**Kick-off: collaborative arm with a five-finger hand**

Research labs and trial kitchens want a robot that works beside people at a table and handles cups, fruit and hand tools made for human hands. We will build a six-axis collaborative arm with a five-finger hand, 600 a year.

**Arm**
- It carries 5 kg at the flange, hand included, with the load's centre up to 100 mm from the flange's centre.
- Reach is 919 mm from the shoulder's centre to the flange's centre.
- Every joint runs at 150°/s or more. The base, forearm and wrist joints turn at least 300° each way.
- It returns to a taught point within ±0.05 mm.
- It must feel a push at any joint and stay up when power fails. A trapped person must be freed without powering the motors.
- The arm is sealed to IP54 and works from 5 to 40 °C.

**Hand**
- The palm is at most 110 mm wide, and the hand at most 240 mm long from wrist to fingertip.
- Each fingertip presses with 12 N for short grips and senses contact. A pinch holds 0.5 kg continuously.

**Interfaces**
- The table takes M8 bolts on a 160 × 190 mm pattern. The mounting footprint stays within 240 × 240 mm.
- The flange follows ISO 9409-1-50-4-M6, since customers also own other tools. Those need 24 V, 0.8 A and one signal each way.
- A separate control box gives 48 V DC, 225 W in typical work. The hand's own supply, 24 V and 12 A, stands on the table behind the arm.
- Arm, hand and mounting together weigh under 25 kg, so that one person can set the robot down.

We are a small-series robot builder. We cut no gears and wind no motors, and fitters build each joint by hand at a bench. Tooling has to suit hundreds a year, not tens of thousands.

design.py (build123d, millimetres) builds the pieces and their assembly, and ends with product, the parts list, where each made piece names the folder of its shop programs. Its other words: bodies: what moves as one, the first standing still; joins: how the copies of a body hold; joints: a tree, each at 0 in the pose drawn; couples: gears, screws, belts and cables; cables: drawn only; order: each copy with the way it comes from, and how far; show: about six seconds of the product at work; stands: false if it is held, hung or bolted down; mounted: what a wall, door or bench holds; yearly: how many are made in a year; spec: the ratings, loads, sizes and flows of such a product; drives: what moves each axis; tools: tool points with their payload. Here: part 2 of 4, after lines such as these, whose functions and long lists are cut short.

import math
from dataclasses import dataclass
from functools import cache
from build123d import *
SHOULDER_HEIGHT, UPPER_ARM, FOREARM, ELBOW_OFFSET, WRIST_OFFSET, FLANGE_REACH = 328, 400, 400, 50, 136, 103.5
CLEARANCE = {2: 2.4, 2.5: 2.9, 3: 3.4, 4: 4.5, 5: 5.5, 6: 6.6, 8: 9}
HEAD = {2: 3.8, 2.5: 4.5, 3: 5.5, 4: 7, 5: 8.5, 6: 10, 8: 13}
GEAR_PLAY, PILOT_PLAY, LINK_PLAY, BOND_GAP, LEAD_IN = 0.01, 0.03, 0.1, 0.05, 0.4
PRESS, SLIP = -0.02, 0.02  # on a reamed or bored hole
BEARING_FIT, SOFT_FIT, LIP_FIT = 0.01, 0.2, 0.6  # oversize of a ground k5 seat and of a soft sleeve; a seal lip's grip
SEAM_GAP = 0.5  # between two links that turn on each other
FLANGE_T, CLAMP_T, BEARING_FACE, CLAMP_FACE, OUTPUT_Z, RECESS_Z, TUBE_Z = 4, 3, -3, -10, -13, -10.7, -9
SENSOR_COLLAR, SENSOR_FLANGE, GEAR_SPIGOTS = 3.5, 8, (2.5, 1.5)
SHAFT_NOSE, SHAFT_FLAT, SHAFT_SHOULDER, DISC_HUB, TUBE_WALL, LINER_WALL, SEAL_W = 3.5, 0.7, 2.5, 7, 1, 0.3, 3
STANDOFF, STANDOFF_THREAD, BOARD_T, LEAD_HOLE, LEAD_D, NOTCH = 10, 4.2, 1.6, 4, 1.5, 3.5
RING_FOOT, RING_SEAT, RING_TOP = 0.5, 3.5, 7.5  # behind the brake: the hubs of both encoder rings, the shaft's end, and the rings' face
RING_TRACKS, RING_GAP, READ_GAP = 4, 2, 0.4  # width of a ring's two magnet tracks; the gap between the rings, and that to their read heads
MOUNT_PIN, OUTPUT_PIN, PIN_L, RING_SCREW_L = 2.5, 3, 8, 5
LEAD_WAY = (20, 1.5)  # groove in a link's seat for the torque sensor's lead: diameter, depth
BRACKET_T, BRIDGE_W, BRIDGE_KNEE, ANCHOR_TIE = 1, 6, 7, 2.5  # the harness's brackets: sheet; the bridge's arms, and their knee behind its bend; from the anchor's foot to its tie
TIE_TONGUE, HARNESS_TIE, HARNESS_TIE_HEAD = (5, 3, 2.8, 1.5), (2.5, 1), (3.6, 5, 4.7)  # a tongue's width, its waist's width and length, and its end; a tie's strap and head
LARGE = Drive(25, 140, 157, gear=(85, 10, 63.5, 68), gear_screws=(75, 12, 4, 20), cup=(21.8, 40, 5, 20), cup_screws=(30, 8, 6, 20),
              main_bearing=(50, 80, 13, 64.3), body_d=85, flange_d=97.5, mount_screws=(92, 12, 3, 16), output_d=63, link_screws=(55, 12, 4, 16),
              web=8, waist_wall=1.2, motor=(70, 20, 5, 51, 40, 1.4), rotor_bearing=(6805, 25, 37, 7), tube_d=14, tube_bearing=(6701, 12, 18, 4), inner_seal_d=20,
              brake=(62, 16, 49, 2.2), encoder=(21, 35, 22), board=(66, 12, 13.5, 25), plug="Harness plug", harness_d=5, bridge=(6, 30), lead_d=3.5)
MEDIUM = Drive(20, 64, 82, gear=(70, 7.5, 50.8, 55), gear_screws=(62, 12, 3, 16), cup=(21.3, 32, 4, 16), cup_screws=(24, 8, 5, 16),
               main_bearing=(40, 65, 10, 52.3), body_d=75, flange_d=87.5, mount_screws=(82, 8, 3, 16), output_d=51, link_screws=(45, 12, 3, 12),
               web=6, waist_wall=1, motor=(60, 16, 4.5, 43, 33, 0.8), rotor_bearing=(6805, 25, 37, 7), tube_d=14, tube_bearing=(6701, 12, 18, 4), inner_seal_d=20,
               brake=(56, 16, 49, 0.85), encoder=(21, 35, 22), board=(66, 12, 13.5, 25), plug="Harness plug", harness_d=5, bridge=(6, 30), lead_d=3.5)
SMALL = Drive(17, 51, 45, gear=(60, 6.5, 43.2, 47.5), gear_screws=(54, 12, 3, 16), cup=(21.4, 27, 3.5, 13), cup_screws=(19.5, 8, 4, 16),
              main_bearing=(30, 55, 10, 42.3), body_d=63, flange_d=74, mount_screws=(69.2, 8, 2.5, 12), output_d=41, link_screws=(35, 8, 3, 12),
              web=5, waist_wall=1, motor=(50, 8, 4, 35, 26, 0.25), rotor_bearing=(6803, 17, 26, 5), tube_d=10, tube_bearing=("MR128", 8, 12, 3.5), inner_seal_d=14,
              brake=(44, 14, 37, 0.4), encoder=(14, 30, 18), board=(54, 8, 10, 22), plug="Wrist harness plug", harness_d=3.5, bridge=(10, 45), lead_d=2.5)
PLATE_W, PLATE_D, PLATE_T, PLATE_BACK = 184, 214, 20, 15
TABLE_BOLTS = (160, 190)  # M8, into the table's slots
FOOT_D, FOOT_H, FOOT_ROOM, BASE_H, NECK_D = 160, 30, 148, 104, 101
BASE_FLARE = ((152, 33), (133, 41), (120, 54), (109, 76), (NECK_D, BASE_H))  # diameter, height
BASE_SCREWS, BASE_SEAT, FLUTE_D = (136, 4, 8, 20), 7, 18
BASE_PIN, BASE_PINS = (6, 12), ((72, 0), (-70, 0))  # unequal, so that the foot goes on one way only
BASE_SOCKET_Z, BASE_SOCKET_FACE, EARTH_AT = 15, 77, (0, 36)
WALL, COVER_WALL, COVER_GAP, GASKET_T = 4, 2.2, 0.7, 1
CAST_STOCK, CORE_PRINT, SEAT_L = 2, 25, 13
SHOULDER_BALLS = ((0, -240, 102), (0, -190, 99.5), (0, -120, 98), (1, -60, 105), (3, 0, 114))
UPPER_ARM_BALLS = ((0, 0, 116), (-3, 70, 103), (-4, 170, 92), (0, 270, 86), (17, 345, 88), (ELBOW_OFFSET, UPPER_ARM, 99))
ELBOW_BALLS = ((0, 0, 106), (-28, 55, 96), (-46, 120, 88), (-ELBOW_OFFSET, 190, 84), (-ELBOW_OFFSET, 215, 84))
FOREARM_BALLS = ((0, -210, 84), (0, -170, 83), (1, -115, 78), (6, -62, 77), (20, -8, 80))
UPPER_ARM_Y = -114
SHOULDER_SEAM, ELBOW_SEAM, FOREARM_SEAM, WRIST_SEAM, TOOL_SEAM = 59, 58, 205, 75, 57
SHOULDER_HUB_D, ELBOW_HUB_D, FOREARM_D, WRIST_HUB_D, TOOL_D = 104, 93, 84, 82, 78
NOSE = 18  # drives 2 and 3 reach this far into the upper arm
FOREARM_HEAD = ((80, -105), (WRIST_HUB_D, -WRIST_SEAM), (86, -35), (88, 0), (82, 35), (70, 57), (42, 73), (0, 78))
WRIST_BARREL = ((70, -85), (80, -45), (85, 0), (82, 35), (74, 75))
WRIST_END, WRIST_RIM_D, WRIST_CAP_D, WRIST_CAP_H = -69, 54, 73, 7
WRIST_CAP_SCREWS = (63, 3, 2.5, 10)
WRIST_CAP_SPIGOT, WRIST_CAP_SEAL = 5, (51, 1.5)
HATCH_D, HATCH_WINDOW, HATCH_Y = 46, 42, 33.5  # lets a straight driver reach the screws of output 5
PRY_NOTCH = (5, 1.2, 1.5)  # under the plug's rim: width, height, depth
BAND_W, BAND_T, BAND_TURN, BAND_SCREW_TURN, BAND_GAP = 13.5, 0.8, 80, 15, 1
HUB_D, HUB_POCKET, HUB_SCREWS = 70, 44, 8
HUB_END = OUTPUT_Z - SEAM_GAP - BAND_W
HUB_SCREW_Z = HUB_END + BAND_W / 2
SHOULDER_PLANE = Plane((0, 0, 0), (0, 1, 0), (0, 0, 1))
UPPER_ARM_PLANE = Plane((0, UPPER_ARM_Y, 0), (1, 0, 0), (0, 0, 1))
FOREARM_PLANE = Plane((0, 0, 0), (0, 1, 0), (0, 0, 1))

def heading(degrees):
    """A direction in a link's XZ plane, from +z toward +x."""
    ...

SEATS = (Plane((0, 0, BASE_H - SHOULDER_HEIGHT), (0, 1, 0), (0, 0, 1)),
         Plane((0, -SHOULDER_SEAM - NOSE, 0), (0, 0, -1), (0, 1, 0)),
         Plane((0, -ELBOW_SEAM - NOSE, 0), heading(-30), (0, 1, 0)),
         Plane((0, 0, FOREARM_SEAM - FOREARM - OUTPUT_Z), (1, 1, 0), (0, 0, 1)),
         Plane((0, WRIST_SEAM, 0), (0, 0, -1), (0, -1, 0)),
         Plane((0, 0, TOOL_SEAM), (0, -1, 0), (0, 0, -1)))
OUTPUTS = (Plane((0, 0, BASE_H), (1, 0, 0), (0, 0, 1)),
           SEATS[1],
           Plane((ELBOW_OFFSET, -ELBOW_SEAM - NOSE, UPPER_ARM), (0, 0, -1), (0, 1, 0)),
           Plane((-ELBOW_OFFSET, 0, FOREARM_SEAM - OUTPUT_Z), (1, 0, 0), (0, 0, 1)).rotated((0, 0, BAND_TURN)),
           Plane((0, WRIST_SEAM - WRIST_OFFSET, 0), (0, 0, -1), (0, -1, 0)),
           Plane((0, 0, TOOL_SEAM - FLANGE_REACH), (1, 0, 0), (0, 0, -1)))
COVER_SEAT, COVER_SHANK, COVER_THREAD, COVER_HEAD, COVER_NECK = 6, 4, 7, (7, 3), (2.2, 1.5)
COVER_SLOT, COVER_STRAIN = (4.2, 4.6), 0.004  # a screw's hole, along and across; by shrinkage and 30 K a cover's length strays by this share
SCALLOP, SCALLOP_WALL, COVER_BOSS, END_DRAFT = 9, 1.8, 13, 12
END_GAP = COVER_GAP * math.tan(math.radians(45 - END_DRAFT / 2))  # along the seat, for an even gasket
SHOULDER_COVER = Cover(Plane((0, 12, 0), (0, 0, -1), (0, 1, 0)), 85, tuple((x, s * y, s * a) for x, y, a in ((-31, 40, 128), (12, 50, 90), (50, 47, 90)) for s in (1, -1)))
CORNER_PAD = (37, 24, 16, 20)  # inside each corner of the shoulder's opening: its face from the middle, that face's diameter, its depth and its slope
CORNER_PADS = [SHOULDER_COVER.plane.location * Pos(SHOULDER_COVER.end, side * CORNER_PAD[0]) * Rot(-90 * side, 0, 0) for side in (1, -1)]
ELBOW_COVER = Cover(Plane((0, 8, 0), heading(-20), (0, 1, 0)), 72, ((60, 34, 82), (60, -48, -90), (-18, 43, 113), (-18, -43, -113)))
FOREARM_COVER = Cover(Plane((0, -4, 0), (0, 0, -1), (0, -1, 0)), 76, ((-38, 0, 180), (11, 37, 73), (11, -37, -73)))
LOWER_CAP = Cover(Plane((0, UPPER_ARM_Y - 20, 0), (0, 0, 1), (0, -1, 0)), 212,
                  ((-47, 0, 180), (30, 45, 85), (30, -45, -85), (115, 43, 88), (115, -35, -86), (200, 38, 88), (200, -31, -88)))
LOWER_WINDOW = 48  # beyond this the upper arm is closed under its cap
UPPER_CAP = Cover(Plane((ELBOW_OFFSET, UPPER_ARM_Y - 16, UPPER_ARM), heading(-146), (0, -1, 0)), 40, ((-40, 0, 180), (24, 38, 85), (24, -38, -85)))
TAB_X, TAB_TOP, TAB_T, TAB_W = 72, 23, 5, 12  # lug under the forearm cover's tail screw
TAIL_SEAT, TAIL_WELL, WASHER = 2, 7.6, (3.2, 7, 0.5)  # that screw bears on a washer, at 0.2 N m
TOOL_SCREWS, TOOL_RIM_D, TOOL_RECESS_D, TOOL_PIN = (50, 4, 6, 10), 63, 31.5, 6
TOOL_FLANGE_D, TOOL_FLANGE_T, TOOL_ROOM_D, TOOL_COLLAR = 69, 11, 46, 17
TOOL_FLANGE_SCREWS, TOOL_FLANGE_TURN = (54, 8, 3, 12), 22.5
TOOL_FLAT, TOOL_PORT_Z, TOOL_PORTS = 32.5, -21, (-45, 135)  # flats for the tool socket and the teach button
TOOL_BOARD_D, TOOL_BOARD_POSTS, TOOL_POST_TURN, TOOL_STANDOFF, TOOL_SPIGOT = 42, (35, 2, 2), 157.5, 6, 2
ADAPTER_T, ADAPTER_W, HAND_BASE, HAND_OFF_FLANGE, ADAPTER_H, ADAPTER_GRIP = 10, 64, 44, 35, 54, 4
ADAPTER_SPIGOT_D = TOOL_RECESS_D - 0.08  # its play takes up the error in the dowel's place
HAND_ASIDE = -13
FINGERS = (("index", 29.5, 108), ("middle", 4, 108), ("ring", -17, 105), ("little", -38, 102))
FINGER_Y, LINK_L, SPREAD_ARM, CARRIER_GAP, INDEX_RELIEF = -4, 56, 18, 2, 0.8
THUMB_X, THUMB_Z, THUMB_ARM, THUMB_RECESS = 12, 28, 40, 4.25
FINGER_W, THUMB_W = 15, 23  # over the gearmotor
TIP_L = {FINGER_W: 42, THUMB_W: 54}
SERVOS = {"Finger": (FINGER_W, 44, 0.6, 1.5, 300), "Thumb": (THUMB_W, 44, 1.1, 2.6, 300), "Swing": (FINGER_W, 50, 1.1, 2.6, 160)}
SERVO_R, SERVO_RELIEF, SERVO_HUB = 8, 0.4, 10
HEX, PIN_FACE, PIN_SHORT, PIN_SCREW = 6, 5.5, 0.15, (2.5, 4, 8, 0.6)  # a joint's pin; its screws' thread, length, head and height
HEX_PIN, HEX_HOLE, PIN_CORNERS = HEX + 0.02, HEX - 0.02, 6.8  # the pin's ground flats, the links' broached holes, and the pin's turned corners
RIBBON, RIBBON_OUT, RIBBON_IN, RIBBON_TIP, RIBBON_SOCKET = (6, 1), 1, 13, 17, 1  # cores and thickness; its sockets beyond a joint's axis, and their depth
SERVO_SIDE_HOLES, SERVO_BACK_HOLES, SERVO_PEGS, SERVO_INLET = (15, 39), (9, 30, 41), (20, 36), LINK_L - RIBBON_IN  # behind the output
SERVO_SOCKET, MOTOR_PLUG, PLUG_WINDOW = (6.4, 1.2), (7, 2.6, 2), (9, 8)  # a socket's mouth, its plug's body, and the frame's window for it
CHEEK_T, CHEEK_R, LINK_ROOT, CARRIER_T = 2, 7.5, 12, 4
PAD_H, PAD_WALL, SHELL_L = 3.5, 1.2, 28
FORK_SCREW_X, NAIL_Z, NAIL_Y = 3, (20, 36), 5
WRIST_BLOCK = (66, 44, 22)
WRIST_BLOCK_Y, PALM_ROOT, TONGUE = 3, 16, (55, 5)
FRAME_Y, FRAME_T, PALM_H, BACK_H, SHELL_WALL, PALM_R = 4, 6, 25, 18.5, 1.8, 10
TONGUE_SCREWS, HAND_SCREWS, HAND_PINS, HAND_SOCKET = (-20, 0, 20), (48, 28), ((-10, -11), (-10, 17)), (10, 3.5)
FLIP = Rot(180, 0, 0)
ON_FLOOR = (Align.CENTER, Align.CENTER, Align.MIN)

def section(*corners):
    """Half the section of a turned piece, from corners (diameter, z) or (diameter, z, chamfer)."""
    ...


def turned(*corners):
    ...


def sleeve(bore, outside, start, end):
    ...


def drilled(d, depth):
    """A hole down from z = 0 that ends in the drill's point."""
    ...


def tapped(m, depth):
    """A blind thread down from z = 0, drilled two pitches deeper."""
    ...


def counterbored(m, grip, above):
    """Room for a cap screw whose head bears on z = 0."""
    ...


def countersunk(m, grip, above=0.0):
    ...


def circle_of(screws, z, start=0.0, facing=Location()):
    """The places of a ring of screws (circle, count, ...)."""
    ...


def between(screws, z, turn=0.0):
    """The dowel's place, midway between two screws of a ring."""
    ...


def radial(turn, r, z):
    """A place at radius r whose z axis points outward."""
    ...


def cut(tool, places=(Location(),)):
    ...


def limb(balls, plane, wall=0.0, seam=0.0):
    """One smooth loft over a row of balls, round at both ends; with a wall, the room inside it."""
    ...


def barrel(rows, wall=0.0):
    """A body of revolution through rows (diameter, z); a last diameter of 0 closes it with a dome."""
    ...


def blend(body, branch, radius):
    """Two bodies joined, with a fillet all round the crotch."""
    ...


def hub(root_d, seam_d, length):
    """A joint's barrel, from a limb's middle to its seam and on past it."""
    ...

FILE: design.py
def ring_screws(j):
    """The tops of the set screws in the motor's and in the output's encoder ring."""
    return radial(0, j.encoder[0] / 2 + RING_SCREW_L, 2), radial(180, j.journal / 2 + RING_SCREW_L, RING_SEAT + 2)


def make_motor_encoder_ring(j):
    """Each ring has a master and a nonius track of poles under 2 wide, whose field dies away in the gap to the other ring. A gauge on the board's posts sets
    the height of both; the hole in this ring's rim leads the key to the other's set screw."""
    seat, outside, inner = j.encoder
    bore, recess = seat + PILOT_PLAY, inner + 2 * RING_GAP
    with BuildPart() as ring:
        revolve(section((bore, RING_FOOT, 0.3), (outside, RING_FOOT), (outside, RING_TOP), (recess, RING_TOP), (recess, RING_SEAT), (bore, RING_SEAT)), Axis.Z)
        for d, screw in zip((2, CLEARANCE[2]), ring_screws(j)):
            cut(sleeve(0, d, -RING_SCREW_L - 1, outside / 2), [screw])
    return ring.part


def make_output_encoder_ring(j):
    """Slides onto the cable tube's journal. With both set screws slackened, the rings come off by hand for work on brake, motor or gear."""
    bore, hub, under = j.journal + BEARING_FIT, j.tube_bearing[2] - 2, RING_SEAT + RING_FOOT
    with BuildPart() as ring:
        revolve(section((bore, RING_FOOT, 0.3), (hub, RING_FOOT), (hub, under), (j.encoder[2], under), (j.encoder[2], RING_TOP), (bore, RING_TOP)), Axis.Z)
        cut(sleeve(0, 2, -RING_SCREW_L - 1, 1), ring_screws(j)[1:])
    return ring.part


def make_cable_liner(j):
    """Lines the cable tube and the output flange's mouth. Its flare is smaller than the journal, so that rings and rotor pass over it."""
    bore, tight, flare = j.tube_bore - 2 * LINER_WALL, j.tube_bore + SOFT_FIT / 2, j.journal - 0.6
    return turned((bore, OUTPUT_Z + 1), (j.tube_bore, OUTPUT_Z + 1), (j.tube_bore, TUBE_Z), (tight, TUBE_Z + 2), (tight, j.tube_end), (flare, j.tube_end),
                  (flare, j.tube_end + LINER_WALL), (bore, j.tube_end + LINER_WALL, LINER_WALL))


def make_harness_tie(d):
    """Round a harness of diameter d, which lies at -x, and round a bracket's waist."""
    width, thickness = HARNESS_TIE
    with BuildPart() as tie:
        with BuildSketch(mode=Mode.PRIVATE) as held:
            Circle(d / 2, align=(Align.MAX, Align.CENTER))
            Rectangle(BRACKET_T, TIE_TONGUE[1], align=(Align.MIN, Align.CENTER))
            make_hull()
        with BuildSketch():
            offset(held.sketch, thickness)
            add(held.sketch, mode=Mode.SUBTRACT)
        extrude(amount=width / 2, both=True)
        with Locations((BRACKET_T + thickness / 2, 0)):
            Box(*HARNESS_TIE_HEAD, align=(Align.MIN, Align.CENTER, Align.CENTER))
    return tie.part


def make_gauge_strip(j):
    """Four foil shear gauges and a thermistor on a flexible carrier. Two strips make one bridge all round the tube, in which the cam's oval load and the tube's
    expansion cancel; the thermistors correct what drift is left."""
    waist, z = j.gear[3] + 2 * j.waist_wall, j.bearing_z + SENSOR_COLLAR + 2
    with BuildPart() as strip:
        revolve(Rot(0, 0, -89.9) * section((waist, z), (waist + 0.5, z), (waist + 0.5, z + 7), (waist, z + 7)), Axis.Z, 179.8)
    return strip.part


# ================================================================ links: features that the castings share
def seat_collar(j):
    """Metal left standing in a link's room for a drive's seat and its ring of threads."""
    bore = j.pilot_d - 2 * CAST_STOCK
    return turned((bore, -90), (bore + 40, -90), (bore + 40, SEAT_L + 20), (bore, SEAT_L))


def seat_print(j, start=0.0):
    return sleeve(0, j.pilot_d - 2 * CAST_STOCK, start - CORE_PRINT, SEAT_L)


def seat_room(j, room_d, length):
    """The room in a joint's barrel, with the collar and the core print."""
    bore = j.pilot_d - 2 * CAST_STOCK
    return turned((0, -CORE_PRINT), (bore - 2, -CORE_PRINT), (bore, SEAT_L + 2), (room_d, SEAT_L + 9), (room_d + 2, length), (0, length))


def lead_way(j):
    return Rot(0, 0, j.gauge_turn) * Pos((j.pilot_d - LEAD_WAY[0]) / 2 + LEAD_WAY[1], 0)


def seam_face(link, plane):
    """The flat face of a link that lies in plane, round its origin."""
    return min((face for face in link.faces().filter_by(GeomType.PLANE).filter_by(plane) if face.inner_wires()), key=lambda face: (face.bounding_box().center() - plane.origin).length)


def break_seams(link, *planes):
    """Breaks the edge that each machined face leaves on a link's skin."""
    for plane in planes:
        chamfer(seam_face(link, plane).outer_wire().edges(), LEAD_IN)


def break_rims(faces, skin):
    """Breaks the edges in which machined faces run out on a curved skin."""
    chamfer([edge for face in faces for edge in face.edges().filter_by(GeomType.BSPLINE) if skin.shell().distance_to(edge @ 0.5) < 0.01], LEAD_IN)


def machine_seat(j, plane, nose=0.0):
    """Face, H7 bore, lead way, dowel hole and threads for a drive. The seam lies nose behind the face; a negative nose sinks the drive into the link."""
    at, wide, bore = plane.location, j.flange_d + 30, [(j.pilot_d, 0, LEAD_IN), (j.pilot_d, SEAT_L + 7), (0, SEAT_L + 7)]
    rim = [(wide, nose), (j.flange_d + (nose < 0), nose), (j.flange_d + (nose < 0), 0)] if nose else [(wide, 0)]
    cut(turned((0, -90), (wide, -90), *rim, *bore), [at])
    cut(sleeve(0, LEAD_WAY[0], 0, SEAT_L + 7), [at * lead_way(j)])
    cut(tapped(j.mount_screws[2], j.mount_screws[3] - FLANGE_T - CLAMP_T + 1), [at * p for p in circle_of(j.mount_screws, 0, 0, FLIP)])
    cut(drilled(MOUNT_PIN + PRESS, PIN_L / 2 + 1.5), [at * between(j.mount_screws, 0, 90) * FLIP])


def web_back(j):
    """The cast back of the web that is bolted to a drive's output."""
    return OUTPUT_Z - j.web - 1.5


def web_print(j, start=0.0):
    """The cored cable hole in a web and the cored recess in front of it."""
    recess, hole, floor = j.flange_d - 8, j.output_d / 2, RECESS_Z + 1.5
    return turned((0, start + CORE_PRINT), (recess - 2, start + CORE_PRINT), (recess, floor, 3), (hole, floor), (hole + 1, web_back(j) - 2), (0, web_back(j) - 2))


def machine_web(j, plane, nose=0.0, wide=None):
    """Recess over a drive's flange, H7 pilot for its output, dowel hole and screw holes."""
    at, recess, seam, back = plane.location, j.flange_d + 1, nose - SEAM_GAP, OUTPUT_Z - j.web
    wide = wide or recess + 30
    cut(turned((0, 60), (wide, 60), (wide, seam), (recess, seam), (recess, RECESS_Z), (j.output_d, RECESS_Z, LEAD_IN), (j.output_d, OUTPUT_Z), (0, OUTPUT_Z)), [at])
    cut(sleeve(0, CLEARANCE[j.link_screws[2]], back, OUTPUT_Z), [at * p for p in circle_of(j.link_screws, 0)])
    cut(sleeve(0, OUTPUT_PIN + SLIP, back, OUTPUT_Z), [at * between(j.link_screws, 0)])


def spot_face(j):
    return j.link_screws[0] + HEAD[j.link_screws[2]] + 1.5


def cover_space(cover, lift=0.0, short=0.0):
    """All that lies above a cover's seat and short of its end."""
    end, far = cover.end - short, 100
    with BuildPart() as space:
        with BuildSketch(Plane.XZ):
            Polygon((-far, lift), (end, lift), (end + far * math.tan(math.radians(END_DRAFT)), far), (-far, far), align=None)
        extrude(amount=far, both=True)
    return cover.plane.location * space.part


def cover_end(cover):
    """The plane of a seat's slanted end."""
    return Plane(cover.plane.location * Pos(cover.end, 0) * Rot(0, END_DRAFT - 90, 0))


def cover_screws(cover, z=0.0):
    return [cover.plane.location * Pos(x, y, z) * Rot(0, 0, turn) for x, y, turn in cover.screws]


def cast_bosses(cover):
    """Wide enough to seat the gasket all round each screw."""
    boss = turned((0, -15), (COVER_BOSS, -12), (COVER_BOSS, 2 * CAST_STOCK), (0, 2 * CAST_STOCK))
    return [place * Pos(1, 0, 0) * boss for place in cover_screws(cover)]


def machine_cover_seat(cover):
    cut(cover_space(cover))
    cut(tapped(3, COVER_THREAD + 1), cover_screws(cover))


def scallop(width, start, height=90):
    """A drafted groove that rises from a screw and opens toward +x."""
    with BuildPart() as groove:
        with BuildSketch(Plane.XY.offset(start)):
            SlotCenterPoint((10, 0), (0, 0), width)
        extrude(amount=height, taper=-0.6)
    return groove.part


def cover_slots(cover):
    """The screws nearest the slanted end locate a cover. The holes of the others grow longer with their distance, so that it shrinks and swells freely."""
    fixed, slots = TAB_X if cover is FOREARM_COVER else max(x for x, _, _ in cover.screws), []
    for x, y, _ in cover.screws:
        with BuildPart() as slot:
            with BuildSketch(cover.plane.offset(-GASKET_T)), Locations((x, y)):
                RectangleRounded(round(COVER_SLOT[0] + 2 * COVER_STRAIN * (fixed - x), 1), COVER_SLOT[1], COVER_SHANK / 2)
            extrude(amount=COVER_SEAT + 2 * GASKET_T, taper=-0.6)
        slots.append(slot.part)
    return slots


def cover_tools(cover):
    """What a cover has inside its wall (bosses), and what is taken from its outside (scallops, holes)."""
    bosses = [place * scallop(SCALLOP + 2 * SCALLOP_WALL, -5) for place in cover_screws(cover)]
    hollows = [place * scallop(SCALLOP, COVER_SEAT) for place in cover_screws(cover)] + cover_slots(cover)
    if cover is FOREARM_COVER:
        tail, boss = cover.plane.location * Pos(TAB_X, 0, TAB_TOP), TAIL_WELL + 2 * SCALLOP_WALL
        bosses.append(tail * turned((0, 0), (boss, 0), (boss + 0.6, 15), (0, 15)))
        hollows.append(tail * turned((0, 0), (CLEARANCE[3], 0), (CLEARANCE[3], TAIL_SEAT), (TAIL_WELL, TAIL_SEAT), (TAIL_WELL + 0.5, 15), (0, 15)))
    return bosses, hollows


def moulded_cover(skin, room, cover):
    bosses, hollows = cover_tools(cover)
    with BuildPart() as shell:
        add(skin)
        add(cover_space(cover, COVER_GAP, END_GAP), mode=Mode.INTERSECT)
        cut(room.cut(*bosses))
        for hollow in hollows:
            cut(hollow)
    return shell.part


def make_gasket(shell, cover):
    """Foam all round a cover's rim and over its slanted end, drawn at its free thickness; the seat squeezes it by 30%."""
    at = cover.plane.location
    rims = [at * Rot(0, turn, 0) for turn in (180, 90 + END_DRAFT)]
    with BuildPart() as strip:
        for rim in rims:
            face = max((f for f in shell.faces().filter_by(GeomType.PLANE) if f.normal_at().dot(Plane(rim).z_dir) > 0.999), key=lambda f: f.area)
            extrude(face, math.hypot(END_GAP, COVER_GAP) * GASKET_T / COVER_GAP, way(at, (END_GAP, 0, -COVER_GAP)))
        cut(sleeve(0, COVER_SLOT[1] + COVER_GAP, -1, 1), cover_screws(cover))
    return strip.part


# ================================================================ plate and base
def make_plate():
    with BuildPart() as plate:
        with Locations((0, PLATE_BACK, 0)):
            Box(PLATE_W, PLATE_D, PLATE_T, align=ON_FLOOR)
        fillet(plate.edges().filter_by(Axis.Z), 3)
        chamfer(plate.faces().filter_by(Plane.XY).edges(), LEAD_IN)
        cut(sleeve(0, BASE_SCREWS[2], 0, PLATE_T), circle_of(BASE_SCREWS, 0, 45))
        cut(drilled(BASE_PIN[0] + PRESS, BASE_PIN[1] / 2 + 1), [Pos(*at, PLATE_T) for at in BASE_PINS])
        cut(counterbored(8, PLATE_T, PLATE_T), [Pos(0, PLATE_BACK, PLATE_T - 9) * p for p in GridLocations(*TABLE_BOLTS, 2, 2).local_locations])
        chamfer(plate.faces().sort_by(Axis.Z)[-1].inner_wires().group_by(SortBy.LENGTH)[-1].edges(), LEAD_IN)
    return plate.part


@cache
def base_skin():
    top = BASE_H + CAST_STOCK
    with BuildPart() as skin:
        with BuildSketch(Plane.XZ):
            with BuildLine():
                flare = Spline([(d / 2, z) for d, z in BASE_FLARE] + [(NECK_D / 2 - 0.2, top)])
                edge = TangentArc(flare @ 0, (FOOT_D / 2 - 0.7, FOOT_H - 2), tangent=-(flare % 0))
                Polyline(edge @ 1, (FOOT_D / 2, -CAST_STOCK), (0, -CAST_STOCK), (0, top), flare @ 1)
            make_face()
        revolve(axis=Axis.Z)
    return skin.part


BASE_SOCKET = radial(90, BASE_SOCKET_FACE, BASE_SOCKET_Z)
BASE_SPOT_FACE, SOCKET_SPOT_FACE = 84, 24


@cache
def base_room():
    """Open underneath, with a boss for each foot screw and dowel and a pad for the socket."""
    with BuildPart() as room:
        revolve(section((0, -CAST_STOCK), (FOOT_ROOM, -CAST_STOCK), (FOOT_ROOM - 2, 28), (126, 37), (110, 53), (99, BASE_H + web_back(LARGE), 3), (0, BASE_H + web_back(LARGE))), Axis.Z)
        cut(turned((0, -5), (FLUTE_D + 6, -5), (FLUTE_D + 10, 75), (0, 75)), circle_of(BASE_SCREWS, 0, 45))
        cut(turned((0, -5), (14, -5), (15, 10), (0, 14)), [Pos(at) for at in BASE_PINS])
        cut(turned((0, -5), (60, -5), (64, 70), (0, 70)), [Pos(0, BASE_SOCKET_FACE + 22, 0)])
    return room.part


def make_base():
    """The neck is machined outside with its recess, so that the skirt round drive 1 has an even wall."""
    with BuildPart() as base:
        add(base_skin())
        cut(base_room())
        cut(sleeve(0, LARGE.output_d / 2, web_back(LARGE), 0), [OUTPUTS[0].location])
        split(bisect_by=Plane.XY)
        cut(turned((FOOT_D - 2 * LEAD_IN, 0), (FOOT_D, 0), (FOOT_D, LEAD_IN)))
        machine_web(LARGE, OUTPUTS[0])
        cut(sleeve(0, BASE_SPOT_FACE, -5, 0), [Pos(0, 0, BASE_H + OUTPUT_Z - LARGE.web)])
        cut(sleeve(0, FLUTE_D, BASE_SEAT, BASE_H), circle_of(BASE_SCREWS, 0, 45))
        cut(sleeve(0, CLEARANCE[BASE_SCREWS[2]], 0, BASE_SEAT), circle_of(BASE_SCREWS, 0, 45))
        cut(drilled(BASE_PIN[0] + SLIP, BASE_PIN[1] / 2 + 1), [Pos(at) * FLIP for at in BASE_PINS])
        cut(turned((0, 5), (SOCKET_SPOT_FACE, 5), (SOCKET_SPOT_FACE, 0), (16, 0), (16, -14), (0, -14)), [BASE_SOCKET])
        cut(tapped(4, 6.5), [Pos(*EARTH_AT, BASE_H + OUTPUT_Z - LARGE.web) * FLIP])
        break_seams(base, OUTPUTS[0].offset(-SEAM_GAP))
        break_rims(base.faces().filter_by(GeomType.CYLINDER), base_skin())
    return base.part


# ================================================================ shoulder: houses drives 1 and 2
@cache
def shoulder_skin():
    stub = Plane((0, 0, 0), (0, 0, 1), (0, -1, 0)).location * hub(SHOULDER_HUB_D, SHOULDER_HUB_D, SHOULDER_SEAM)
    return blend(limb(SHOULDER_BALLS, SHOULDER_PLANE), stub, 7)


def corner_pads():
    """The torque of axis 1 passes round the two corners of the cover's opening, so the wall thickens inward toward them."""
    _, face, depth, slope = CORNER_PAD
    pad = turned((0, 0), (face, 0), (face + 2 * depth / math.tan(math.radians(slope)), depth), (0, depth))
    return [(place * pad).cut(cover_space(SHOULDER_COVER, CAST_STOCK, CAST_STOCK)) for place in CORNER_PADS]


@cache
def shoulder_room():
    with BuildPart() as room:
        add(limb(SHOULDER_BALLS, SHOULDER_PLANE, WALL))
        add(corner_pads(), mode=Mode.SUBTRACT)
        cut(seat_collar(LARGE), [SEATS[0].location])
        split(bisect_by=SEATS[0])
        add(SEATS[0].location * seat_print(LARGE))
        add(SEATS[1].location * seat_room(LARGE, SHOULDER_HUB_D - 2 * WALL - 2, SHOULDER_SEAM + NOSE))
        add(cast_bosses(SHOULDER_COVER), mode=Mode.SUBTRACT)
    return room.part


def make_shoulder():
    with BuildPart() as shoulder:
        add(shoulder_skin())
        cut(shoulder_room())
        machine_seat(LARGE, SEATS[0])
        machine_seat(LARGE, SEATS[1], NOSE)
        break_seams(shoulder, SEATS[0])
        machine_cover_seat(SHOULDER_COVER)
    return shoulder.part


@cache
def make_shoulder_cover():
    return moulded_cover(shoulder_skin(), limb(SHOULDER_BALLS, SHOULDER_PLANE, COVER_WALL), SHOULDER_COVER)


# ================================================================ upper arm: bolted to outputs 2 and 3
@cache
def upper_arm_skin():
    lower = Plane((0, UPPER_ARM_Y, 0), (0, 0, -1), (0, 1, 0)).location * hub(SHOULDER_HUB_D + 4, SHOULDER_HUB_D, -UPPER_ARM_Y - SHOULDER_SEAM)
    upper = Plane((ELBOW_OFFSET, UPPER_ARM_Y, UPPER_ARM), (0, 0, 1), (0, 1, 0)).location * hub(ELBOW_HUB_D + 2.5, ELBOW_HUB_D, -UPPER_ARM_Y - ELBOW_SEAM)
    return blend(blend(limb(UPPER_ARM_BALLS, UPPER_ARM_PLANE, seam=180), lower, 7), upper, 12)


@cache
def upper_arm_hollow():
    """A flat wall closes the tube under the tail of the lower cap."""
    with BuildPart() as hollow:
        add(limb(UPPER_ARM_BALLS, UPPER_ARM_PLANE, WALL, seam=180))
        cut(cover_space(LOWER_CAP, -WALL, -WALL).split(Plane(LOWER_CAP.plane.location * Pos(LOWER_WINDOW, 0) * Rot(0, 90 - END_DRAFT, 0))))
        fillet(hollow.faces().filter_by(GeomType.PLANE).sort_by(SortBy.AREA)[-1].edges().filter_by(GeomType.BSPLINE), 2.5)
    return hollow.part


@cache
def upper_arm_room():
    with BuildPart() as room:
        add(upper_arm_hollow())
        for j, plane, cap in ((LARGE, OUTPUTS[1], LOWER_CAP), (MEDIUM, OUTPUTS[2], UPPER_CAP)):
            cut(turned((0, web_back(j)), (j.flange_d + 9, web_back(j), 5), (j.flange_d + 12, 30), (0, 30)), [plane.location])
            add(plane.location * web_print(j, NOSE))
            add(cast_bosses(cap), mode=Mode.SUBTRACT)
    return room.part


def make_upper_arm():
    with BuildPart() as arm:
        add(upper_arm_skin())
        cut(upper_arm_room())
        for j, plane, cap in ((LARGE, OUTPUTS[1], LOWER_CAP), (MEDIUM, OUTPUTS[2], UPPER_CAP)):
            machine_web(j, plane, NOSE)
            cut(sleeve(0, spot_face(j), -5, 0), [plane.location * Pos(0, 0, OUTPUT_Z - j.web)])
            machine_cover_seat(cap)
            break_seams(arm, plane.offset(NOSE - SEAM_GAP))
            break_rims(arm.faces().filter_by(cover_end(cap)), upper_arm_skin())
    return arm.part


@cache
def make_upper_arm_cap(cap):
    return moulded_cover(limb(UPPER_ARM_BALLS, UPPER_ARM_PLANE), limb(UPPER_ARM_BALLS, UPPER_ARM_PLANE, COVER_WALL), cap)


# ================================================================ elbow link: houses drive 3, and grips the hub on output 4 under the blue band
HUB_PLACES = [radial(360 * k / HUB_SCREWS, FOREARM_D / 2 - BAND_T - 0.3, HUB_SCREW_Z) for k in range(HUB_SCREWS)]
BAND_PLACES = [radial(side * BAND_SCREW_TURN, FOREARM_D / 2, HUB_SCREW_Z) for side in (1, -1)]


@cache
def elbow_skin():
    stub = Plane((0, 0, 0), (0, 0, -1), (0, -1, 0)).location * hub(ELBOW_HUB_D + 5, ELBOW_HUB_D, ELBOW_SEAM)
    return blend(limb(ELBOW_BALLS, Plane.XY), stub, 9)


@cache
def elbow_room():
    bore, at = HUB_D - 2 * CAST_STOCK, OUTPUTS[3].location
    with BuildPart() as room:
        add(limb(ELBOW_BALLS, Plane.XY, WALL))
        cut(turned((bore, HUB_END - 3), (bore + 24, HUB_END - 20), (bore + 24, 60), (0, 60), (0, OUTPUT_Z + CORE_PRINT), (bore, OUTPUT_Z + CORE_PRINT)), [at])
        add(SEATS[2].location * seat_room(MEDIUM, ELBOW_HUB_D - 2 * WALL, ELBOW_SEAM + NOSE))
        add(cast_bosses(ELBOW_COVER), mode=Mode.SUBTRACT)
    return room.part


def make_elbow_link():
    at, end, seat = OUTPUTS[3].location, OUTPUT_Z - SEAM_GAP, FOREARM_D - 2 * BAND_T
    with BuildPart() as link:
        add(elbow_skin())
        cut(elbow_room())
        machine_seat(MEDIUM, SEATS[2], NOSE)
        machine_cover_seat(ELBOW_COVER)
        cut(turned((0, HUB_END), (HUB_D, HUB_END), (HUB_D, end, LEAD_IN), (seat, end), (seat, HUB_END), (seat + 30, HUB_END), (seat + 30, 60), (0, 60)), [at])
        cut(countersunk(4, 8, 1), [at * p for p in HUB_PLACES])
        cut(sleeve(0, 2, -8, 0), [at * p for p in BAND_PLACES])
    return link.part


@cache
def make_elbow_cover():
    return moulded_cover(limb(ELBOW_BALLS, Plane.XY, seam=180), limb(ELBOW_BALLS, Plane.XY, COVER_WALL, seam=180), ELBOW_COVER)


def make_forearm_hub():
    j, back = SMALL, OUTPUT_Z - SMALL.web
    with BuildPart() as ring:
        revolve(section((j.output_d, RECESS_Z, LEAD_IN), (HUB_D - PILOT_PLAY, RECESS_Z, LEAD_IN), (HUB_D - PILOT_PLAY, HUB_END, 0.8), (HUB_POCKET, HUB_END, LEAD_IN), (HUB_POCKET, back),
                        (j.output_d / 2, back, 1), (j.output_d / 2, OUTPUT_Z), (j.output_d, OUTPUT_Z)), Axis.Z)
        cut(sleeve(0, CLEARANCE[j.link_screws[2]], back, OUTPUT_Z), circle_of(j.link_screws, 0))
        cut(sleeve(0, OUTPUT_PIN + SLIP, back, OUTPUT_Z), [between(j.link_screws, 0)])
        cut(tapped(4, 13.5), HUB_PLACES)
    return ring.part


def make_band():
    """Light blue strip over the hub's screws; its two ends are screwed down."""
    with BuildPart() as band:
        bore = FOREARM_D - 2 * BAND_T
        revolve(Rot(0, 0, BAND_GAP / 2) * section((bore, HUB_END + 0.2), (FOREARM_D, HUB_END + 0.2), (FOREARM_D, HUB_END + BAND_W - 0.2), (bore, HUB_END + BAND_W - 0.2)), Axis.Z, 360 - BAND_GAP)
        cut(sleeve(0, CLEARANCE[2], -2, 1), BAND_PLACES)
    return band.part


# ================================================================ forearm: houses drives 4 and 5
FOREARM_HEAD_AT = Plane((0, 0, 0), heading(30), (0, -1, 0)).location


@cache
def forearm_skin(wall=0.0):
    return blend(FOREARM_HEAD_AT * barrel(FOREARM_HEAD, wall), limb(FOREARM_BALLS, FOREARM_PLANE, wall, seam=-90), 28 + wall)


@cache
def forearm_room(wall=WALL):
    with BuildPart() as room:
        add(forearm_skin(wall))
        for plane, start in ((SEATS[3], OUTPUT_Z), (SEATS[4], 0)):
            cut(seat_collar(SMALL) & sleeve(0, FOREARM_D, -90, 40), [plane.location])
            split(bisect_by=plane)
            add(plane.location * seat_print(SMALL, start))
        add(cast_bosses(FOREARM_COVER), mode=Mode.SUBTRACT)
    return room.part

def forearm_tab():
    """Reaches from the tube's roof under the cover's tail."""
    end, low = FOREARM_COVER.end + TAB_TOP * math.tan(math.radians(END_DRAFT)), TAB_TOP - TAB_T
    with BuildPart() as tab:
        with BuildSketch(Plane.XZ):
            Polygon((TAB_X - 5, low), (end + 3, low), (end + 7, TAB_TOP + 7), (end + 2, TAB_TOP + 7), (end + 0.5, TAB_TOP), (TAB_X - 5, TAB_TOP), align=None)
        extrude(amount=TAB_W / 2, both=True)
    return FOREARM_COVER.plane.location * tab.part


def make_forearm():
    with BuildPart() as forearm:
        add(forearm_skin())
        cut(forearm_room())
        machine_seat(SMALL, SEATS[3], OUTPUT_Z)
        machine_seat(SMALL, SEATS[4])
        break_seams(forearm, SEATS[3].offset(OUTPUT_Z), SEATS[4])
        machine_cover_seat(FOREARM_COVER)
        break_rims(forearm.faces().filter_by(cover_end(FOREARM_COVER)) + forearm.faces().filter_by(FOREARM_COVER.plane).sort_by(Axis.Y)[:1], forearm_skin())
        add(forearm_tab())
        cut(sleeve(0, 3, -TAB_T, 0), [FOREARM_COVER.plane.location * Pos(TAB_X, 0, TAB_TOP)])
    return forearm.part


@cache
def make_forearm_cover():
    return moulded_cover(forearm_skin(), forearm_skin(COVER_WALL), FOREARM_COVER)


# ================================================================ wrist: houses drive 6
HATCH_AT = Plane((0, HATCH_Y, 0), (1, 0, 0), (0, 1, 0)).location
WRIST_SEAL_AT = Pos(0, 0, WRIST_END + WRIST_CAP_SPIGOT / 2)


@cache
def wrist_skin():
    stub = Plane((0, 0, 0), (0, 0, 1), (0, -1, 0)).location * hub(WRIST_HUB_D - 1, WRIST_HUB_D, WRIST_OFFSET - WRIST_SEAM)
    return blend(Rot(0, 0, 30) * barrel(WRIST_BARREL), stub, 16)


def wrist_prints():
    """The cored openings: toward drive 6, toward output 5, under the cap and under the plug."""
    return [SEATS[5].location * seat_print(SMALL), OUTPUTS[4].location * web_print(SMALL), sleeve(0, WRIST_RIM_D - 3, WRIST_END - CORE_PRINT, WRIST_END),
            HATCH_AT * sleeve(0, HATCH_WINDOW - 3, -5, CORE_PRINT)]


@cache
def wrist_room():
    with BuildPart() as room:
        add(Rot(0, 0, 30) * barrel(WRIST_BARREL, WALL))
        cut(seat_collar(SMALL), [SEATS[5].location])
        cut(turned((WRIST_RIM_D - 3, -100), (90, -100), (90, WRIST_END + 16), (WRIST_RIM_D - 3, WRIST_END + 8)))
        add(OUTPUTS[4].location * turned((0, web_back(SMALL)), (WRIST_HUB_D - 10, web_back(SMALL), 3), (WRIST_HUB_D - 10, WRIST_SEAM - WRIST_OFFSET), (0, WRIST_SEAM - WRIST_OFFSET)))
        cut(turned((0, -2), (HATCH_D + 4, -2), (HATCH_D + 14, 10), (0, 10)), [HATCH_AT])
        for opening in wrist_prints():
            add(opening)
    return room.part


def make_wrist():
    with BuildPart() as wrist:
        add(wrist_skin())
        cut(wrist_room())
        machine_seat(SMALL, SEATS[5])
        machine_web(SMALL, OUTPUTS[4])
        cut(sleeve(0, spot_face(SMALL), -3, 0), [OUTPUTS[4].location * Pos(0, 0, OUTPUT_Z - SMALL.web)])
        cut(turned((0, -100), (100, -100), (100, WRIST_END), (WRIST_RIM_D, WRIST_END, LEAD_IN), (WRIST_RIM_D, WRIST_END + 12), (0, WRIST_END + 12)))
        break_seams(wrist, SEATS[5], OUTPUTS[4].offset(-SEAM_GAP), Plane.XY.offset(WRIST_END))
        cut(tapped(WRIST_CAP_SCREWS[2], 6.5), circle_of(WRIST_CAP_SCREWS, WRIST_END, 90, FLIP))
        cut(turned((0, -5), (HATCH_WINDOW, -5), (HATCH_WINDOW, 0), (HATCH_D, 0), (HATCH_D, 15), (0, 15)), [HATCH_AT])
        with Locations(HATCH_AT):  # the way for a blade under the plug
            Box(HATCH_D, PRY_NOTCH[0] + 1, 5, align=(Align.MIN, Align.CENTER, Align.MIN), mode=Mode.SUBTRACT)
    return wrist.part


def wrist_plug_bodies():
    width, height, depth = PRY_NOTCH
    outside = HATCH_AT * turned((0, 0), (HATCH_D - 0.1, 0), (HATCH_D - 0.4, 12), (0, 12)) & barrel(WRIST_BARREL)
    room = HATCH_AT * turned((0, -1), (HATCH_D - 5, -1), (HATCH_D - 5.5, 12), (0, 12)) & barrel(WRIST_BARREL, 2)
    notch = HATCH_AT * Pos(HATCH_D / 2 - depth, -width / 2) * Solid.make_box(depth, width, height)
    return outside, Compound([*room.solids(), *(notch & outside).solids()])


def make_wrist_plug():
    """Fills the wrist's access window, flush with the skin; a blade lifts it by the notch under its rim."""
    outside, room = wrist_plug_bodies()
    with BuildPart() as plug:
        add(outside)
        cut(room)
    return plug.part


def make_wrist_cap():
    """The O-ring on its spigot is squeezed a fifth."""
    outer, inner = WRIST_END - WRIST_CAP_H, WRIST_END + WRIST_CAP_SPIGOT
    with BuildPart() as cap:
        revolve(section((0, outer), (WRIST_CAP_D, outer), (WRIST_CAP_D, WRIST_END), (WRIST_RIM_D - 0.1, WRIST_END), (WRIST_RIM_D - 0.1, inner, LEAD_IN), (0, inner)), Axis.Z)
        cut(sleeve(WRIST_RIM_D - 1.6 * WRIST_CAP_SEAL[1], WRIST_RIM_D, -1, 1), [WRIST_SEAL_AT])
        fillet(cap.edges().sort_by(Axis.Z)[0], 2)
        cut(counterbored(WRIST_CAP_SCREWS[2], 4.4, 3), circle_of(WRIST_CAP_SCREWS, WRIST_END - 4.4, 90, FLIP))
    return cap.part


# ================================================================ tool end: z = 0 is the flange's face
TOOL_PORT_PLACES = [radial(turn, TOOL_FLAT, TOOL_PORT_Z) for turn in TOOL_PORTS]
TOOL_FLOOR = TOOL_SEAM - FLANGE_REACH - OUTPUT_Z + SMALL.web
TOOL_POST_PLACES = circle_of(TOOL_BOARD_POSTS, TOOL_FLOOR, TOOL_PORTS[0] + TOOL_POST_TURN)
TOOL_FLANGE_PIN = Pos(-TOOL_FLANGE_SCREWS[0] / 2, 0, -TOOL_FLANGE_T)  # clocks the flange to axis 6
HAND_AT = Pos(HAND_ASIDE, HAND_BASE + WRIST_BLOCK[2] - PALM_ROOT, HAND_OFF_FLANGE) * Rot(-90, 0, 0)
HAND_FOOT = Pos(0, WRIST_BLOCK_Y, PALM_ROOT - WRIST_BLOCK[2]) * FLIP
HAND_SCREW_PLACES = [HAND_FOOT * p for p in GridLocations(*HAND_SCREWS, 2, 2).local_locations]
HAND_PIN_PLACES = [Pos(x, y - WRIST_BLOCK_Y, 0) * HAND_FOOT for x, y in HAND_PINS]


def make_tool_head():
    """Bolted to output 6. It holds the tool board, the tool socket and the teach button."""
    j, seat, top = SMALL, TOOL_SEAM - FLANGE_REACH, -TOOL_FLANGE_T
    face = seat - OUTPUT_Z
    with BuildPart() as head:
        revolve(section((j.flange_d + 1, seat + SEAM_GAP), (TOOL_D, seat + SEAM_GAP, 0.3), (TOOL_D, seat + TOOL_COLLAR), (TOOL_FLANGE_D, top), (TOOL_ROOM_D, top, LEAD_IN),
                        (TOOL_ROOM_D, face + j.web), (j.output_d / 2, face + j.web, 1), (j.output_d / 2, face), (j.output_d, face), (j.output_d, seat - RECESS_Z, LEAD_IN),
                        (j.flange_d + 1, seat - RECESS_Z)), Axis.Z)
        cut(sleeve(0, CLEARANCE[j.link_screws[2]], 0, j.web), circle_of(j.link_screws, face))
        cut(sleeve(0, OUTPUT_PIN + SLIP, OUTPUT_Z - j.web, OUTPUT_Z), [OUTPUTS[5].location * between(j.link_screws, 0)])
        cut(tapped(TOOL_FLANGE_SCREWS[2], 6), circle_of(TOOL_FLANGE_SCREWS, top, TOOL_FLANGE_TURN))
        cut(drilled(OUTPUT_PIN + PRESS, PIN_L / 2 + 1), [TOOL_FLANGE_PIN])
        cut(sleeve(0, TOOL_BOARD_POSTS[2], -j.web, 0), TOOL_POST_PLACES)
        with Locations((0, 0, seat + TOOL_COLLAR)), PolarLocations(TOOL_FLAT, 4, TOOL_PORTS[0]):
            Box(10, TOOL_D, 30, align=(Align.MIN, Align.CENTER, Align.MIN), mode=Mode.SUBTRACT)
        cut(sleeve(0, 10, -12, 0), TOOL_PORT_PLACES)
    return head.part


def make_tool_flange():
    """ISO 9409-1-50-4-M6; recess and pin hole are H7."""
    back = -TOOL_FLANGE_T - TOOL_SPIGOT
    with BuildPart() as flange:
        revolve(section((0, back), (TOOL_ROOM_D - PILOT_PLAY, back, LEAD_IN), (TOOL_ROOM_D - PILOT_PLAY, -TOOL_FLANGE_T), (TOOL_FLANGE_D, -TOOL_FLANGE_T), (TOOL_FLANGE_D, -6, 1.5),
                        (TOOL_RIM_D, -6), (TOOL_RIM_D, 0, LEAD_IN), (TOOL_RECESS_D, 0, LEAD_IN), (TOOL_RECESS_D, -6), (0, -6)), Axis.Z)
        cut(tapped(TOOL_SCREWS[2], 7.6), circle_of(TOOL_SCREWS, 0, 45))
        cut(drilled(TOOL_PIN, 7), circle_of(TOOL_SCREWS, 0)[:1])
        cut(counterbored(TOOL_FLANGE_SCREWS[2], 7, 4), circle_of(TOOL_FLANGE_SCREWS, -4, TOOL_FLANGE_TURN))
        cut(drilled(OUTPUT_PIN + SLIP, PIN_L / 2 + 1), [TOOL_FLANGE_PIN * FLIP])
    return flange.part


def make_tool_board():
    """Makes the tool port's 24 V and carries its inputs and outputs. The harness's plug passes the hole in its middle."""
    with BuildPart() as board:
        with BuildSketch():
            Circle(TOOL_BOARD_D / 2)
            Circle(6, mode=Mode.SUBTRACT)
            with PolarLocations(TOOL_BOARD_POSTS[0] / 2, TOOL_BOARD_POSTS[1], TOOL_POST_TURN):
                Circle(1.1, mode=Mode.SUBTRACT)
        extrude(amount=BOARD_T)
    return board.part


def make_hand_adapter():
    """An angle that carries the hand square to the flange, its back toward the arm. The dowel that clocks it is pressed in, and comes off the flange with it."""
    with BuildPart() as adapter:
        with BuildSketch():
            Circle(ADAPTER_W / 2)
            with Locations((HAND_ASIDE, HAND_BASE)):
                Rectangle(ADAPTER_W, ADAPTER_T, align=(Align.CENTER, Align.MAX))
            make_hull()
        extrude(amount=ADAPTER_T)
        with Locations((HAND_ASIDE, HAND_BASE, 0)):
            Box(ADAPTER_W, ADAPTER_T, ADAPTER_H, align=(Align.CENTER, Align.MAX, Align.MIN))
        fillet(adapter.edges().filter_by(Axis.Y).group_by(Axis.Z)[-1], 8)
        add(turned((0, 0), (ADAPTER_SPIGOT_D, 0), (ADAPTER_SPIGOT_D, -3, LEAD_IN), (0, -3)))
        cut(counterbored(TOOL_SCREWS[2], ADAPTER_GRIP, ADAPTER_T), circle_of(TOOL_SCREWS, ADAPTER_GRIP, 45))
        cut(sleeve(0, TOOL_PIN + PRESS, 0, ADAPTER_T), circle_of(TOOL_SCREWS, 0)[:1])
        cut(sleeve(0, CLEARANCE[4], 0, ADAPTER_T), [HAND_AT * p for p in HAND_SCREW_PLACES])
        cut(sleeve(0, OUTPUT_PIN + SLIP, 0, ADAPTER_T), [HAND_AT * p for p in HAND_PIN_PLACES])
    return adapter.part


# ================================================================ fingers: x is a joint's axis, z runs toward the tip, the pads face -y
ACROSS, BACKWARD = Rot(0, 90, 0), Rot(-90, 0, 0)  # turn z to +x, and to +y


def ribbon_socket(z):
    """The mouth of a sunken, locking socket in the back of a gearmotor or a tip."""
    with Locations((0, SERVO_R, z)):
        Box(SERVO_SOCKET[0], 2 * RIBBON_SOCKET, SERVO_SOCKET[1], mode=Mode.SUBTRACT)


def make_motor_plug():
    """Ends a lead of the hand's board in a gearmotor's inlet socket, whose mouth lies on z = 0. Its nose is wider than the socket, and locks in it by friction."""
    with BuildPart() as plug:
        Box(*MOTOR_PLUG, align=ON_FLOOR)
        chamfer(plug.edges().filter_by(Axis.Z), 0.5)
        Box(SERVO_SOCKET[0] + SOFT_FIT / 2, SERVO_SOCKET[1], 2 * RIBBON_SOCKET)
    return plug.part


def make_servo_case(size):
    """Brushless gearmotor with a right-angle output, its encoder and driver. The head is relieved for the link that straddles it."""
    width, length, *_ = SERVOS[size]
    with BuildPart() as case:
        with BuildSketch(Plane.YZ):
            Circle(SERVO_R)
            Rectangle(2 * SERVO_R, length, align=(Align.CENTER, Align.MAX))
        extrude(amount=width / 2, both=True)
        with Locations((0, 0, SERVO_RELIEF - LINK_ROOT)), GridLocations(width, 0, 2, 1):
            Box(2 * SERVO_RELIEF, 3 * SERVO_R, 3 * SERVO_R, align=ON_FLOOR, mode=Mode.SUBTRACT)
        cut(turned((0, -width), (SERVO_HUB + 0.1, -width), (SERVO_HUB + 0.1, -2.05), (13.2, -2.05), (13.2, 2.05), (SERVO_HUB + 0.1, 2.05), (SERVO_HUB + 0.1, width), (0, width)), [ACROSS])
        cut(sleeve(0, 2, -width, width), [Pos(0, 0, -z) * ACROSS for z in SERVO_SIDE_HOLES])
        faces = [Rot(0, 0, turn) * Pos(0, SERVO_R, 0) * BACKWARD for turn in (0, 180)]
        cut(sleeve(0, 2, -5, 0), [Pos(0, 0, -z) * face for z in SERVO_BACK_HOLES for face in faces])
        cut(sleeve(0, 2.3, -2, 0), [Pos(0, 0, -z) * face for z in SERVO_PEGS for face in faces])
        for z in (RIBBON_OUT, -SERVO_INLET):
            ribbon_socket(z)
    return case.part


def make_servo_output(width):
    with BuildPart() as output:
        add(ACROSS * turned((0, -width / 2), (SERVO_HUB, -width / 2), (SERVO_HUB, -2), (13, -2), (13, 2), (SERVO_HUB, 2), (SERVO_HUB, width / 2), (0, width / 2)))
        with BuildSketch(Plane.YZ):
            RegularPolygon((HEX + GEAR_PLAY) / 2, 6, major_radius=False)
        extrude(amount=width, both=True, mode=Mode.SUBTRACT)
    return output.part


def make_hex_pin(width):
    """Passes a gearmotor's torque to the next link: its ground flats are pressed into the hub and into the link's broached holes. A screw in each end clamps the link's sides against the hub."""
    end, lead = width / 2 + CHEEK_T - PIN_SHORT, (PIN_CORNERS - PIN_FACE) / 2
    with BuildPart() as pin:
        revolve(section((0, -end), (PIN_CORNERS, -end, lead), (PIN_CORNERS, end, lead), (0, end)), Axis.Z)
        with BuildSketch():
            RegularPolygon(HEX_PIN / 2, 6, major_radius=False)
        extrude(amount=end, both=True, mode=Mode.INTERSECT)
        cut(tapped(PIN_SCREW[0], PIN_SCREW[1] + 0.8), [Pos(0, 0, end), FLIP * Pos(0, 0, end)])
    return pin.part


CHEEK_HOLES = [LINK_L - z for z in SERVO_SIDE_HOLES]


def make_cheek():
    """Flat: x runs along the link. Two of them make a gearmotor into a finger's first link."""
    end = LINK_L - LINK_ROOT
    with BuildPart() as cheek:
        with BuildSketch():
            with BuildLine():
                Polyline((0, -CHEEK_R), (LINK_ROOT, -SERVO_R), (end, -SERVO_R), (end, SERVO_R), (LINK_ROOT, SERVO_R), (0, CHEEK_R))
                ThreePointArc((0, CHEEK_R), (-CHEEK_R, 0), (0, -CHEEK_R))
            make_face()
            RegularPolygon(HEX_HOLE / 2, 6, major_radius=False, rotation=90, mode=Mode.SUBTRACT)
        extrude(amount=CHEEK_T)
        cut(countersunk(2, CHEEK_T), [Pos(x, 0, CHEEK_T) for x in CHEEK_HOLES])
    return cheek.part


def make_carrier(arm, stock=0.0):
    """A crank in one piece with its hexagon pin, which is pressed into a gearmotor's hub and kept by a screw. It carries the index's or the thumb's first gearmotor,
    whose output lies arm from the pin. The pin's flats are ground."""
    holes = [arm - z for z in SERVO_BACK_HOLES[:2]]
    with BuildPart() as carrier:
        with BuildSketch():
            with Locations((min(holes[1] - 4, -CHEEK_R), 0)):
                RectangleRounded(holes[0] + 4 - min(holes[1] - 4, -CHEEK_R), 2 * CHEEK_R - 1, 4, align=(Align.MIN, Align.CENTER))
        extrude(amount=CARRIER_T)
        Cylinder(SERVO_HUB / 2 - 0.5, CARRIER_T + CARRIER_GAP, align=ON_FLOOR)
        with BuildSketch(Plane.XY.offset(CARRIER_T + CARRIER_GAP)):
            RegularPolygon((HEX_PIN + stock) / 2, 6, major_radius=False)
        extrude(amount=FINGER_W - PIN_SHORT)
        chamfer(carrier.faces().sort_by(Axis.Z)[-1].edges(), (HEX_PIN + stock - PIN_FACE) / 2)
        cut(tapped(PIN_SCREW[0], PIN_SCREW[1] + 0.8), [Pos(0, 0, CARRIER_T + CARRIER_GAP + FINGER_W - PIN_SHORT)])
        cut(countersunk(2, CARRIER_T), [Pos(x, 0, CARRIER_T) for x in holes])
    return carrier.part


def make_fork(width):
    """Bent steel sheet: straddles a link's gearmotor and carries the tactile tip."""
    outside, top = width + 2 * CHEEK_T, LINK_ROOT + CHEEK_T
    with BuildPart() as fork:
        with BuildSketch(Plane.XZ):
            RectangleRounded(outside, 2 * top, 2 * CHEEK_T)
            RectangleRounded(width, 2 * LINK_ROOT, CHEEK_T, mode=Mode.SUBTRACT)
        extrude(amount=CHEEK_R, both=True)
        with BuildSketch(Plane.YZ):
            Circle(CHEEK_R)
            Rectangle(2 * CHEEK_R, top, align=(Align.CENTER, Align.MIN))
            RegularPolygon(HEX_HOLE / 2, 6, major_radius=False, mode=Mode.SUBTRACT)
        extrude(amount=outside, both=True, mode=Mode.INTERSECT)
        cut(countersunk(2, CHEEK_T), FORK_SCREWS)
    return fork.part


FORK_SCREWS = [Pos(side * FORK_SCREW_X, 0, LINK_ROOT) * FLIP for side in (1, -1)]
NAIL_AT = Pos(0, NAIL_Y, sum(NAIL_Z) / 2) * BACKWARD
PAD_PEGS, NAIL_PEGS = SERVO_PEGS[1] - SERVO_PEGS[0], 5


def make_tactile_tip(width):
    """A fingertip with a force array under its rubber skin."""
    root, tip, wide = LINK_ROOT + CHEEK_T, TIP_L[width], width + 2 * CHEEK_T
    rows = ((root, wide, 16.5, -0.5, 5), (root + 7, wide + 0.5, 19, -1.5, 6), (tip - 11, wide - 1, 17.5, -1, 6.5), (tip - 4, 0.78 * wide, 13, 0, 5.5), (tip, 0.35 * wide, 5, 0.5, 2.3))
    with BuildPart() as pad:
        for z, across, deep, y, corner in rows:
            with BuildSketch(Plane.XY.offset(z)), Locations((0, y)):
                RectangleRounded(across, deep, corner)
        loft()
        with Locations((0, NAIL_Y, NAIL_Z[0] - 0.3)):
            Box(2 * wide, 10, tip, align=(Align.CENTER, Align.MIN, Align.MIN), mode=Mode.SUBTRACT)
        cut(sleeve(0, 2, -CHEEK_T - 5, 0), FORK_SCREWS)
        cut(sleeve(0, 2.3, -2, 0), [NAIL_AT * Pos(0, side * NAIL_PEGS / 2) for side in (1, -1)])
        ribbon_socket(RIBBON_TIP)
    return pad.part


def pad_body(width, length, wall=0.0):
    """With a wall, the room inside it, whose corner is rounded with half the wall."""
    with BuildPart() as body:
        for z, side, end in ((0, 0, 0), (0.55 * (PAD_H - wall), 0.6, 1.6), (PAD_H - wall, 2.4 - wall, 3.8 - wall)):
            with BuildSketch(Plane.XY.offset(z)):
                RectangleRounded(width - 2 * (side + wall), length - 2 * (end + 1.2 * wall), 3.6 - wall)
        loft()
        if wall:
            fillet(body.faces().sort_by(Axis.Z)[-1].edges(), wall / 2)
    return body.part


def shell_pegs(apart):
    return [Pos(0, side * apart / 2) * turned((0, -1.5), (2.1, -1.5, 0.3), (2.2, PAD_H - 0.6), (0, PAD_H - 0.6)) for side in (1, -1)]


def make_finger_shell(width, length, pegs):
    """Back or nail: a shallow shell that two pegs locate."""
    with BuildPart() as shell:
        add(pad_body(width, length))
        cut(pad_body(width, length, PAD_WALL))
        add(shell_pegs(pegs))
    return shell.part


def make_link_shell(width):
    return make_finger_shell(width + 2 * CHEEK_T, SHELL_L, PAD_PEGS)


def make_link_pad(width):
    """Solid rubber."""
    with BuildPart() as pad:
        add(pad_body(width + 2 * CHEEK_T, SHELL_L))
        add(shell_pegs(PAD_PEGS))
    return pad.part


def make_nail(width):
    return make_finger_shell(width, NAIL_Z[1] - NAIL_Z[0], NAIL_PEGS)


# ================================================================ palm, in the hand's frame
FRAME_BACK = FRAME_Y + FRAME_T
INDEX_X, INDEX_Z = FINGERS[0][1:]
KNUCKLES = {name: Pos(x, FINGER_Y, z) for name, x, z in FINGERS}
SPREAD_AT = Plane((INDEX_X, FRAME_BACK + FINGER_W / 2, INDEX_Z - SPREAD_ARM), (0, -1, 0), (1, 0, 0)).location
SWING_Z = THUMB_Z + SERVO_R + CARRIER_T + CARRIER_GAP + FINGER_W / 2
SWING_AT = Plane((THUMB_X, FINGER_Y, SWING_Z), (0, 0, -1), (1, 0, 0)).location
FRAME_SERVOS = {name: KNUCKLES[name] for name in ("middle", "ring", "little")} | {"swing": SWING_AT}
SERVO_INLET_AT = Pos(0, SERVO_R, -SERVO_INLET) * BACKWARD
SPREAD_SCREWS = [SPREAD_AT * Pos(FINGER_W / 2 + FRAME_T, 0, -z) * ACROSS for z in SERVO_SIDE_HOLES]
WRIST_WAY, WRIST_WAY_D = (HAND_SOCKET[0], 18), 10.5  # where the supply and the thumb's lead leave the wrist block
HAND_SOCKET_AT = Pos(HAND_SOCKET[0], WRIST_BLOCK_Y - WRIST_BLOCK[1] / 2, HAND_SOCKET[1]) * Rot(90, 0, 0)
TONGUE_PLACES = [Pos(x, FRAME_Y + FRAME_T / 2, PALM_ROOT - TONGUE[1]) * FLIP for x in TONGUE_SCREWS]
BACK_SEAT = 2.5


def on_back(spots, lift=0.0):
    """Places (x, z) on the back of the palm frame."""
    return [Pos(x, FRAME_BACK + lift, z) * BACKWARD for x, z in spots]


def behind(servo, holes, thickness):
    """Places on a plate that lies on a gearmotor's back."""
    return [servo * Pos(0, SERVO_R + thickness, -z) * BACKWARD for z in holes]


def frame_screws(*servos):
    return [p for name in servos for p in behind(FRAME_SERVOS[name], SERVO_BACK_HOLES[:2], FRAME_T)]


def palm_outline(corners, y, inset=0.0):
    with BuildSketch(Plane.XZ.offset(-y)) as outline:
        Polygon(*corners, align=None)
        fillet(outline.vertices(), PALM_R)
        if inset:
            offset(amount=-inset)
    return outline.sketch


def palm_window(x0, x1, z0, z1, y, depth, corner=2.5, draft=0.0):
    """A window from the height y, toward the back if depth is positive."""
    with BuildPart() as window:
        with BuildSketch(Plane((0, y, 0), (1, 0, 0), (0, depth, 0))), Locations(((x0 + x1) / 2, -math.copysign(z0 + z1, depth) / 2)):
            RectangleRounded(x1 - x0, z1 - z0, corner)
        extrude(amount=abs(depth), taper=draft)
    return window.part
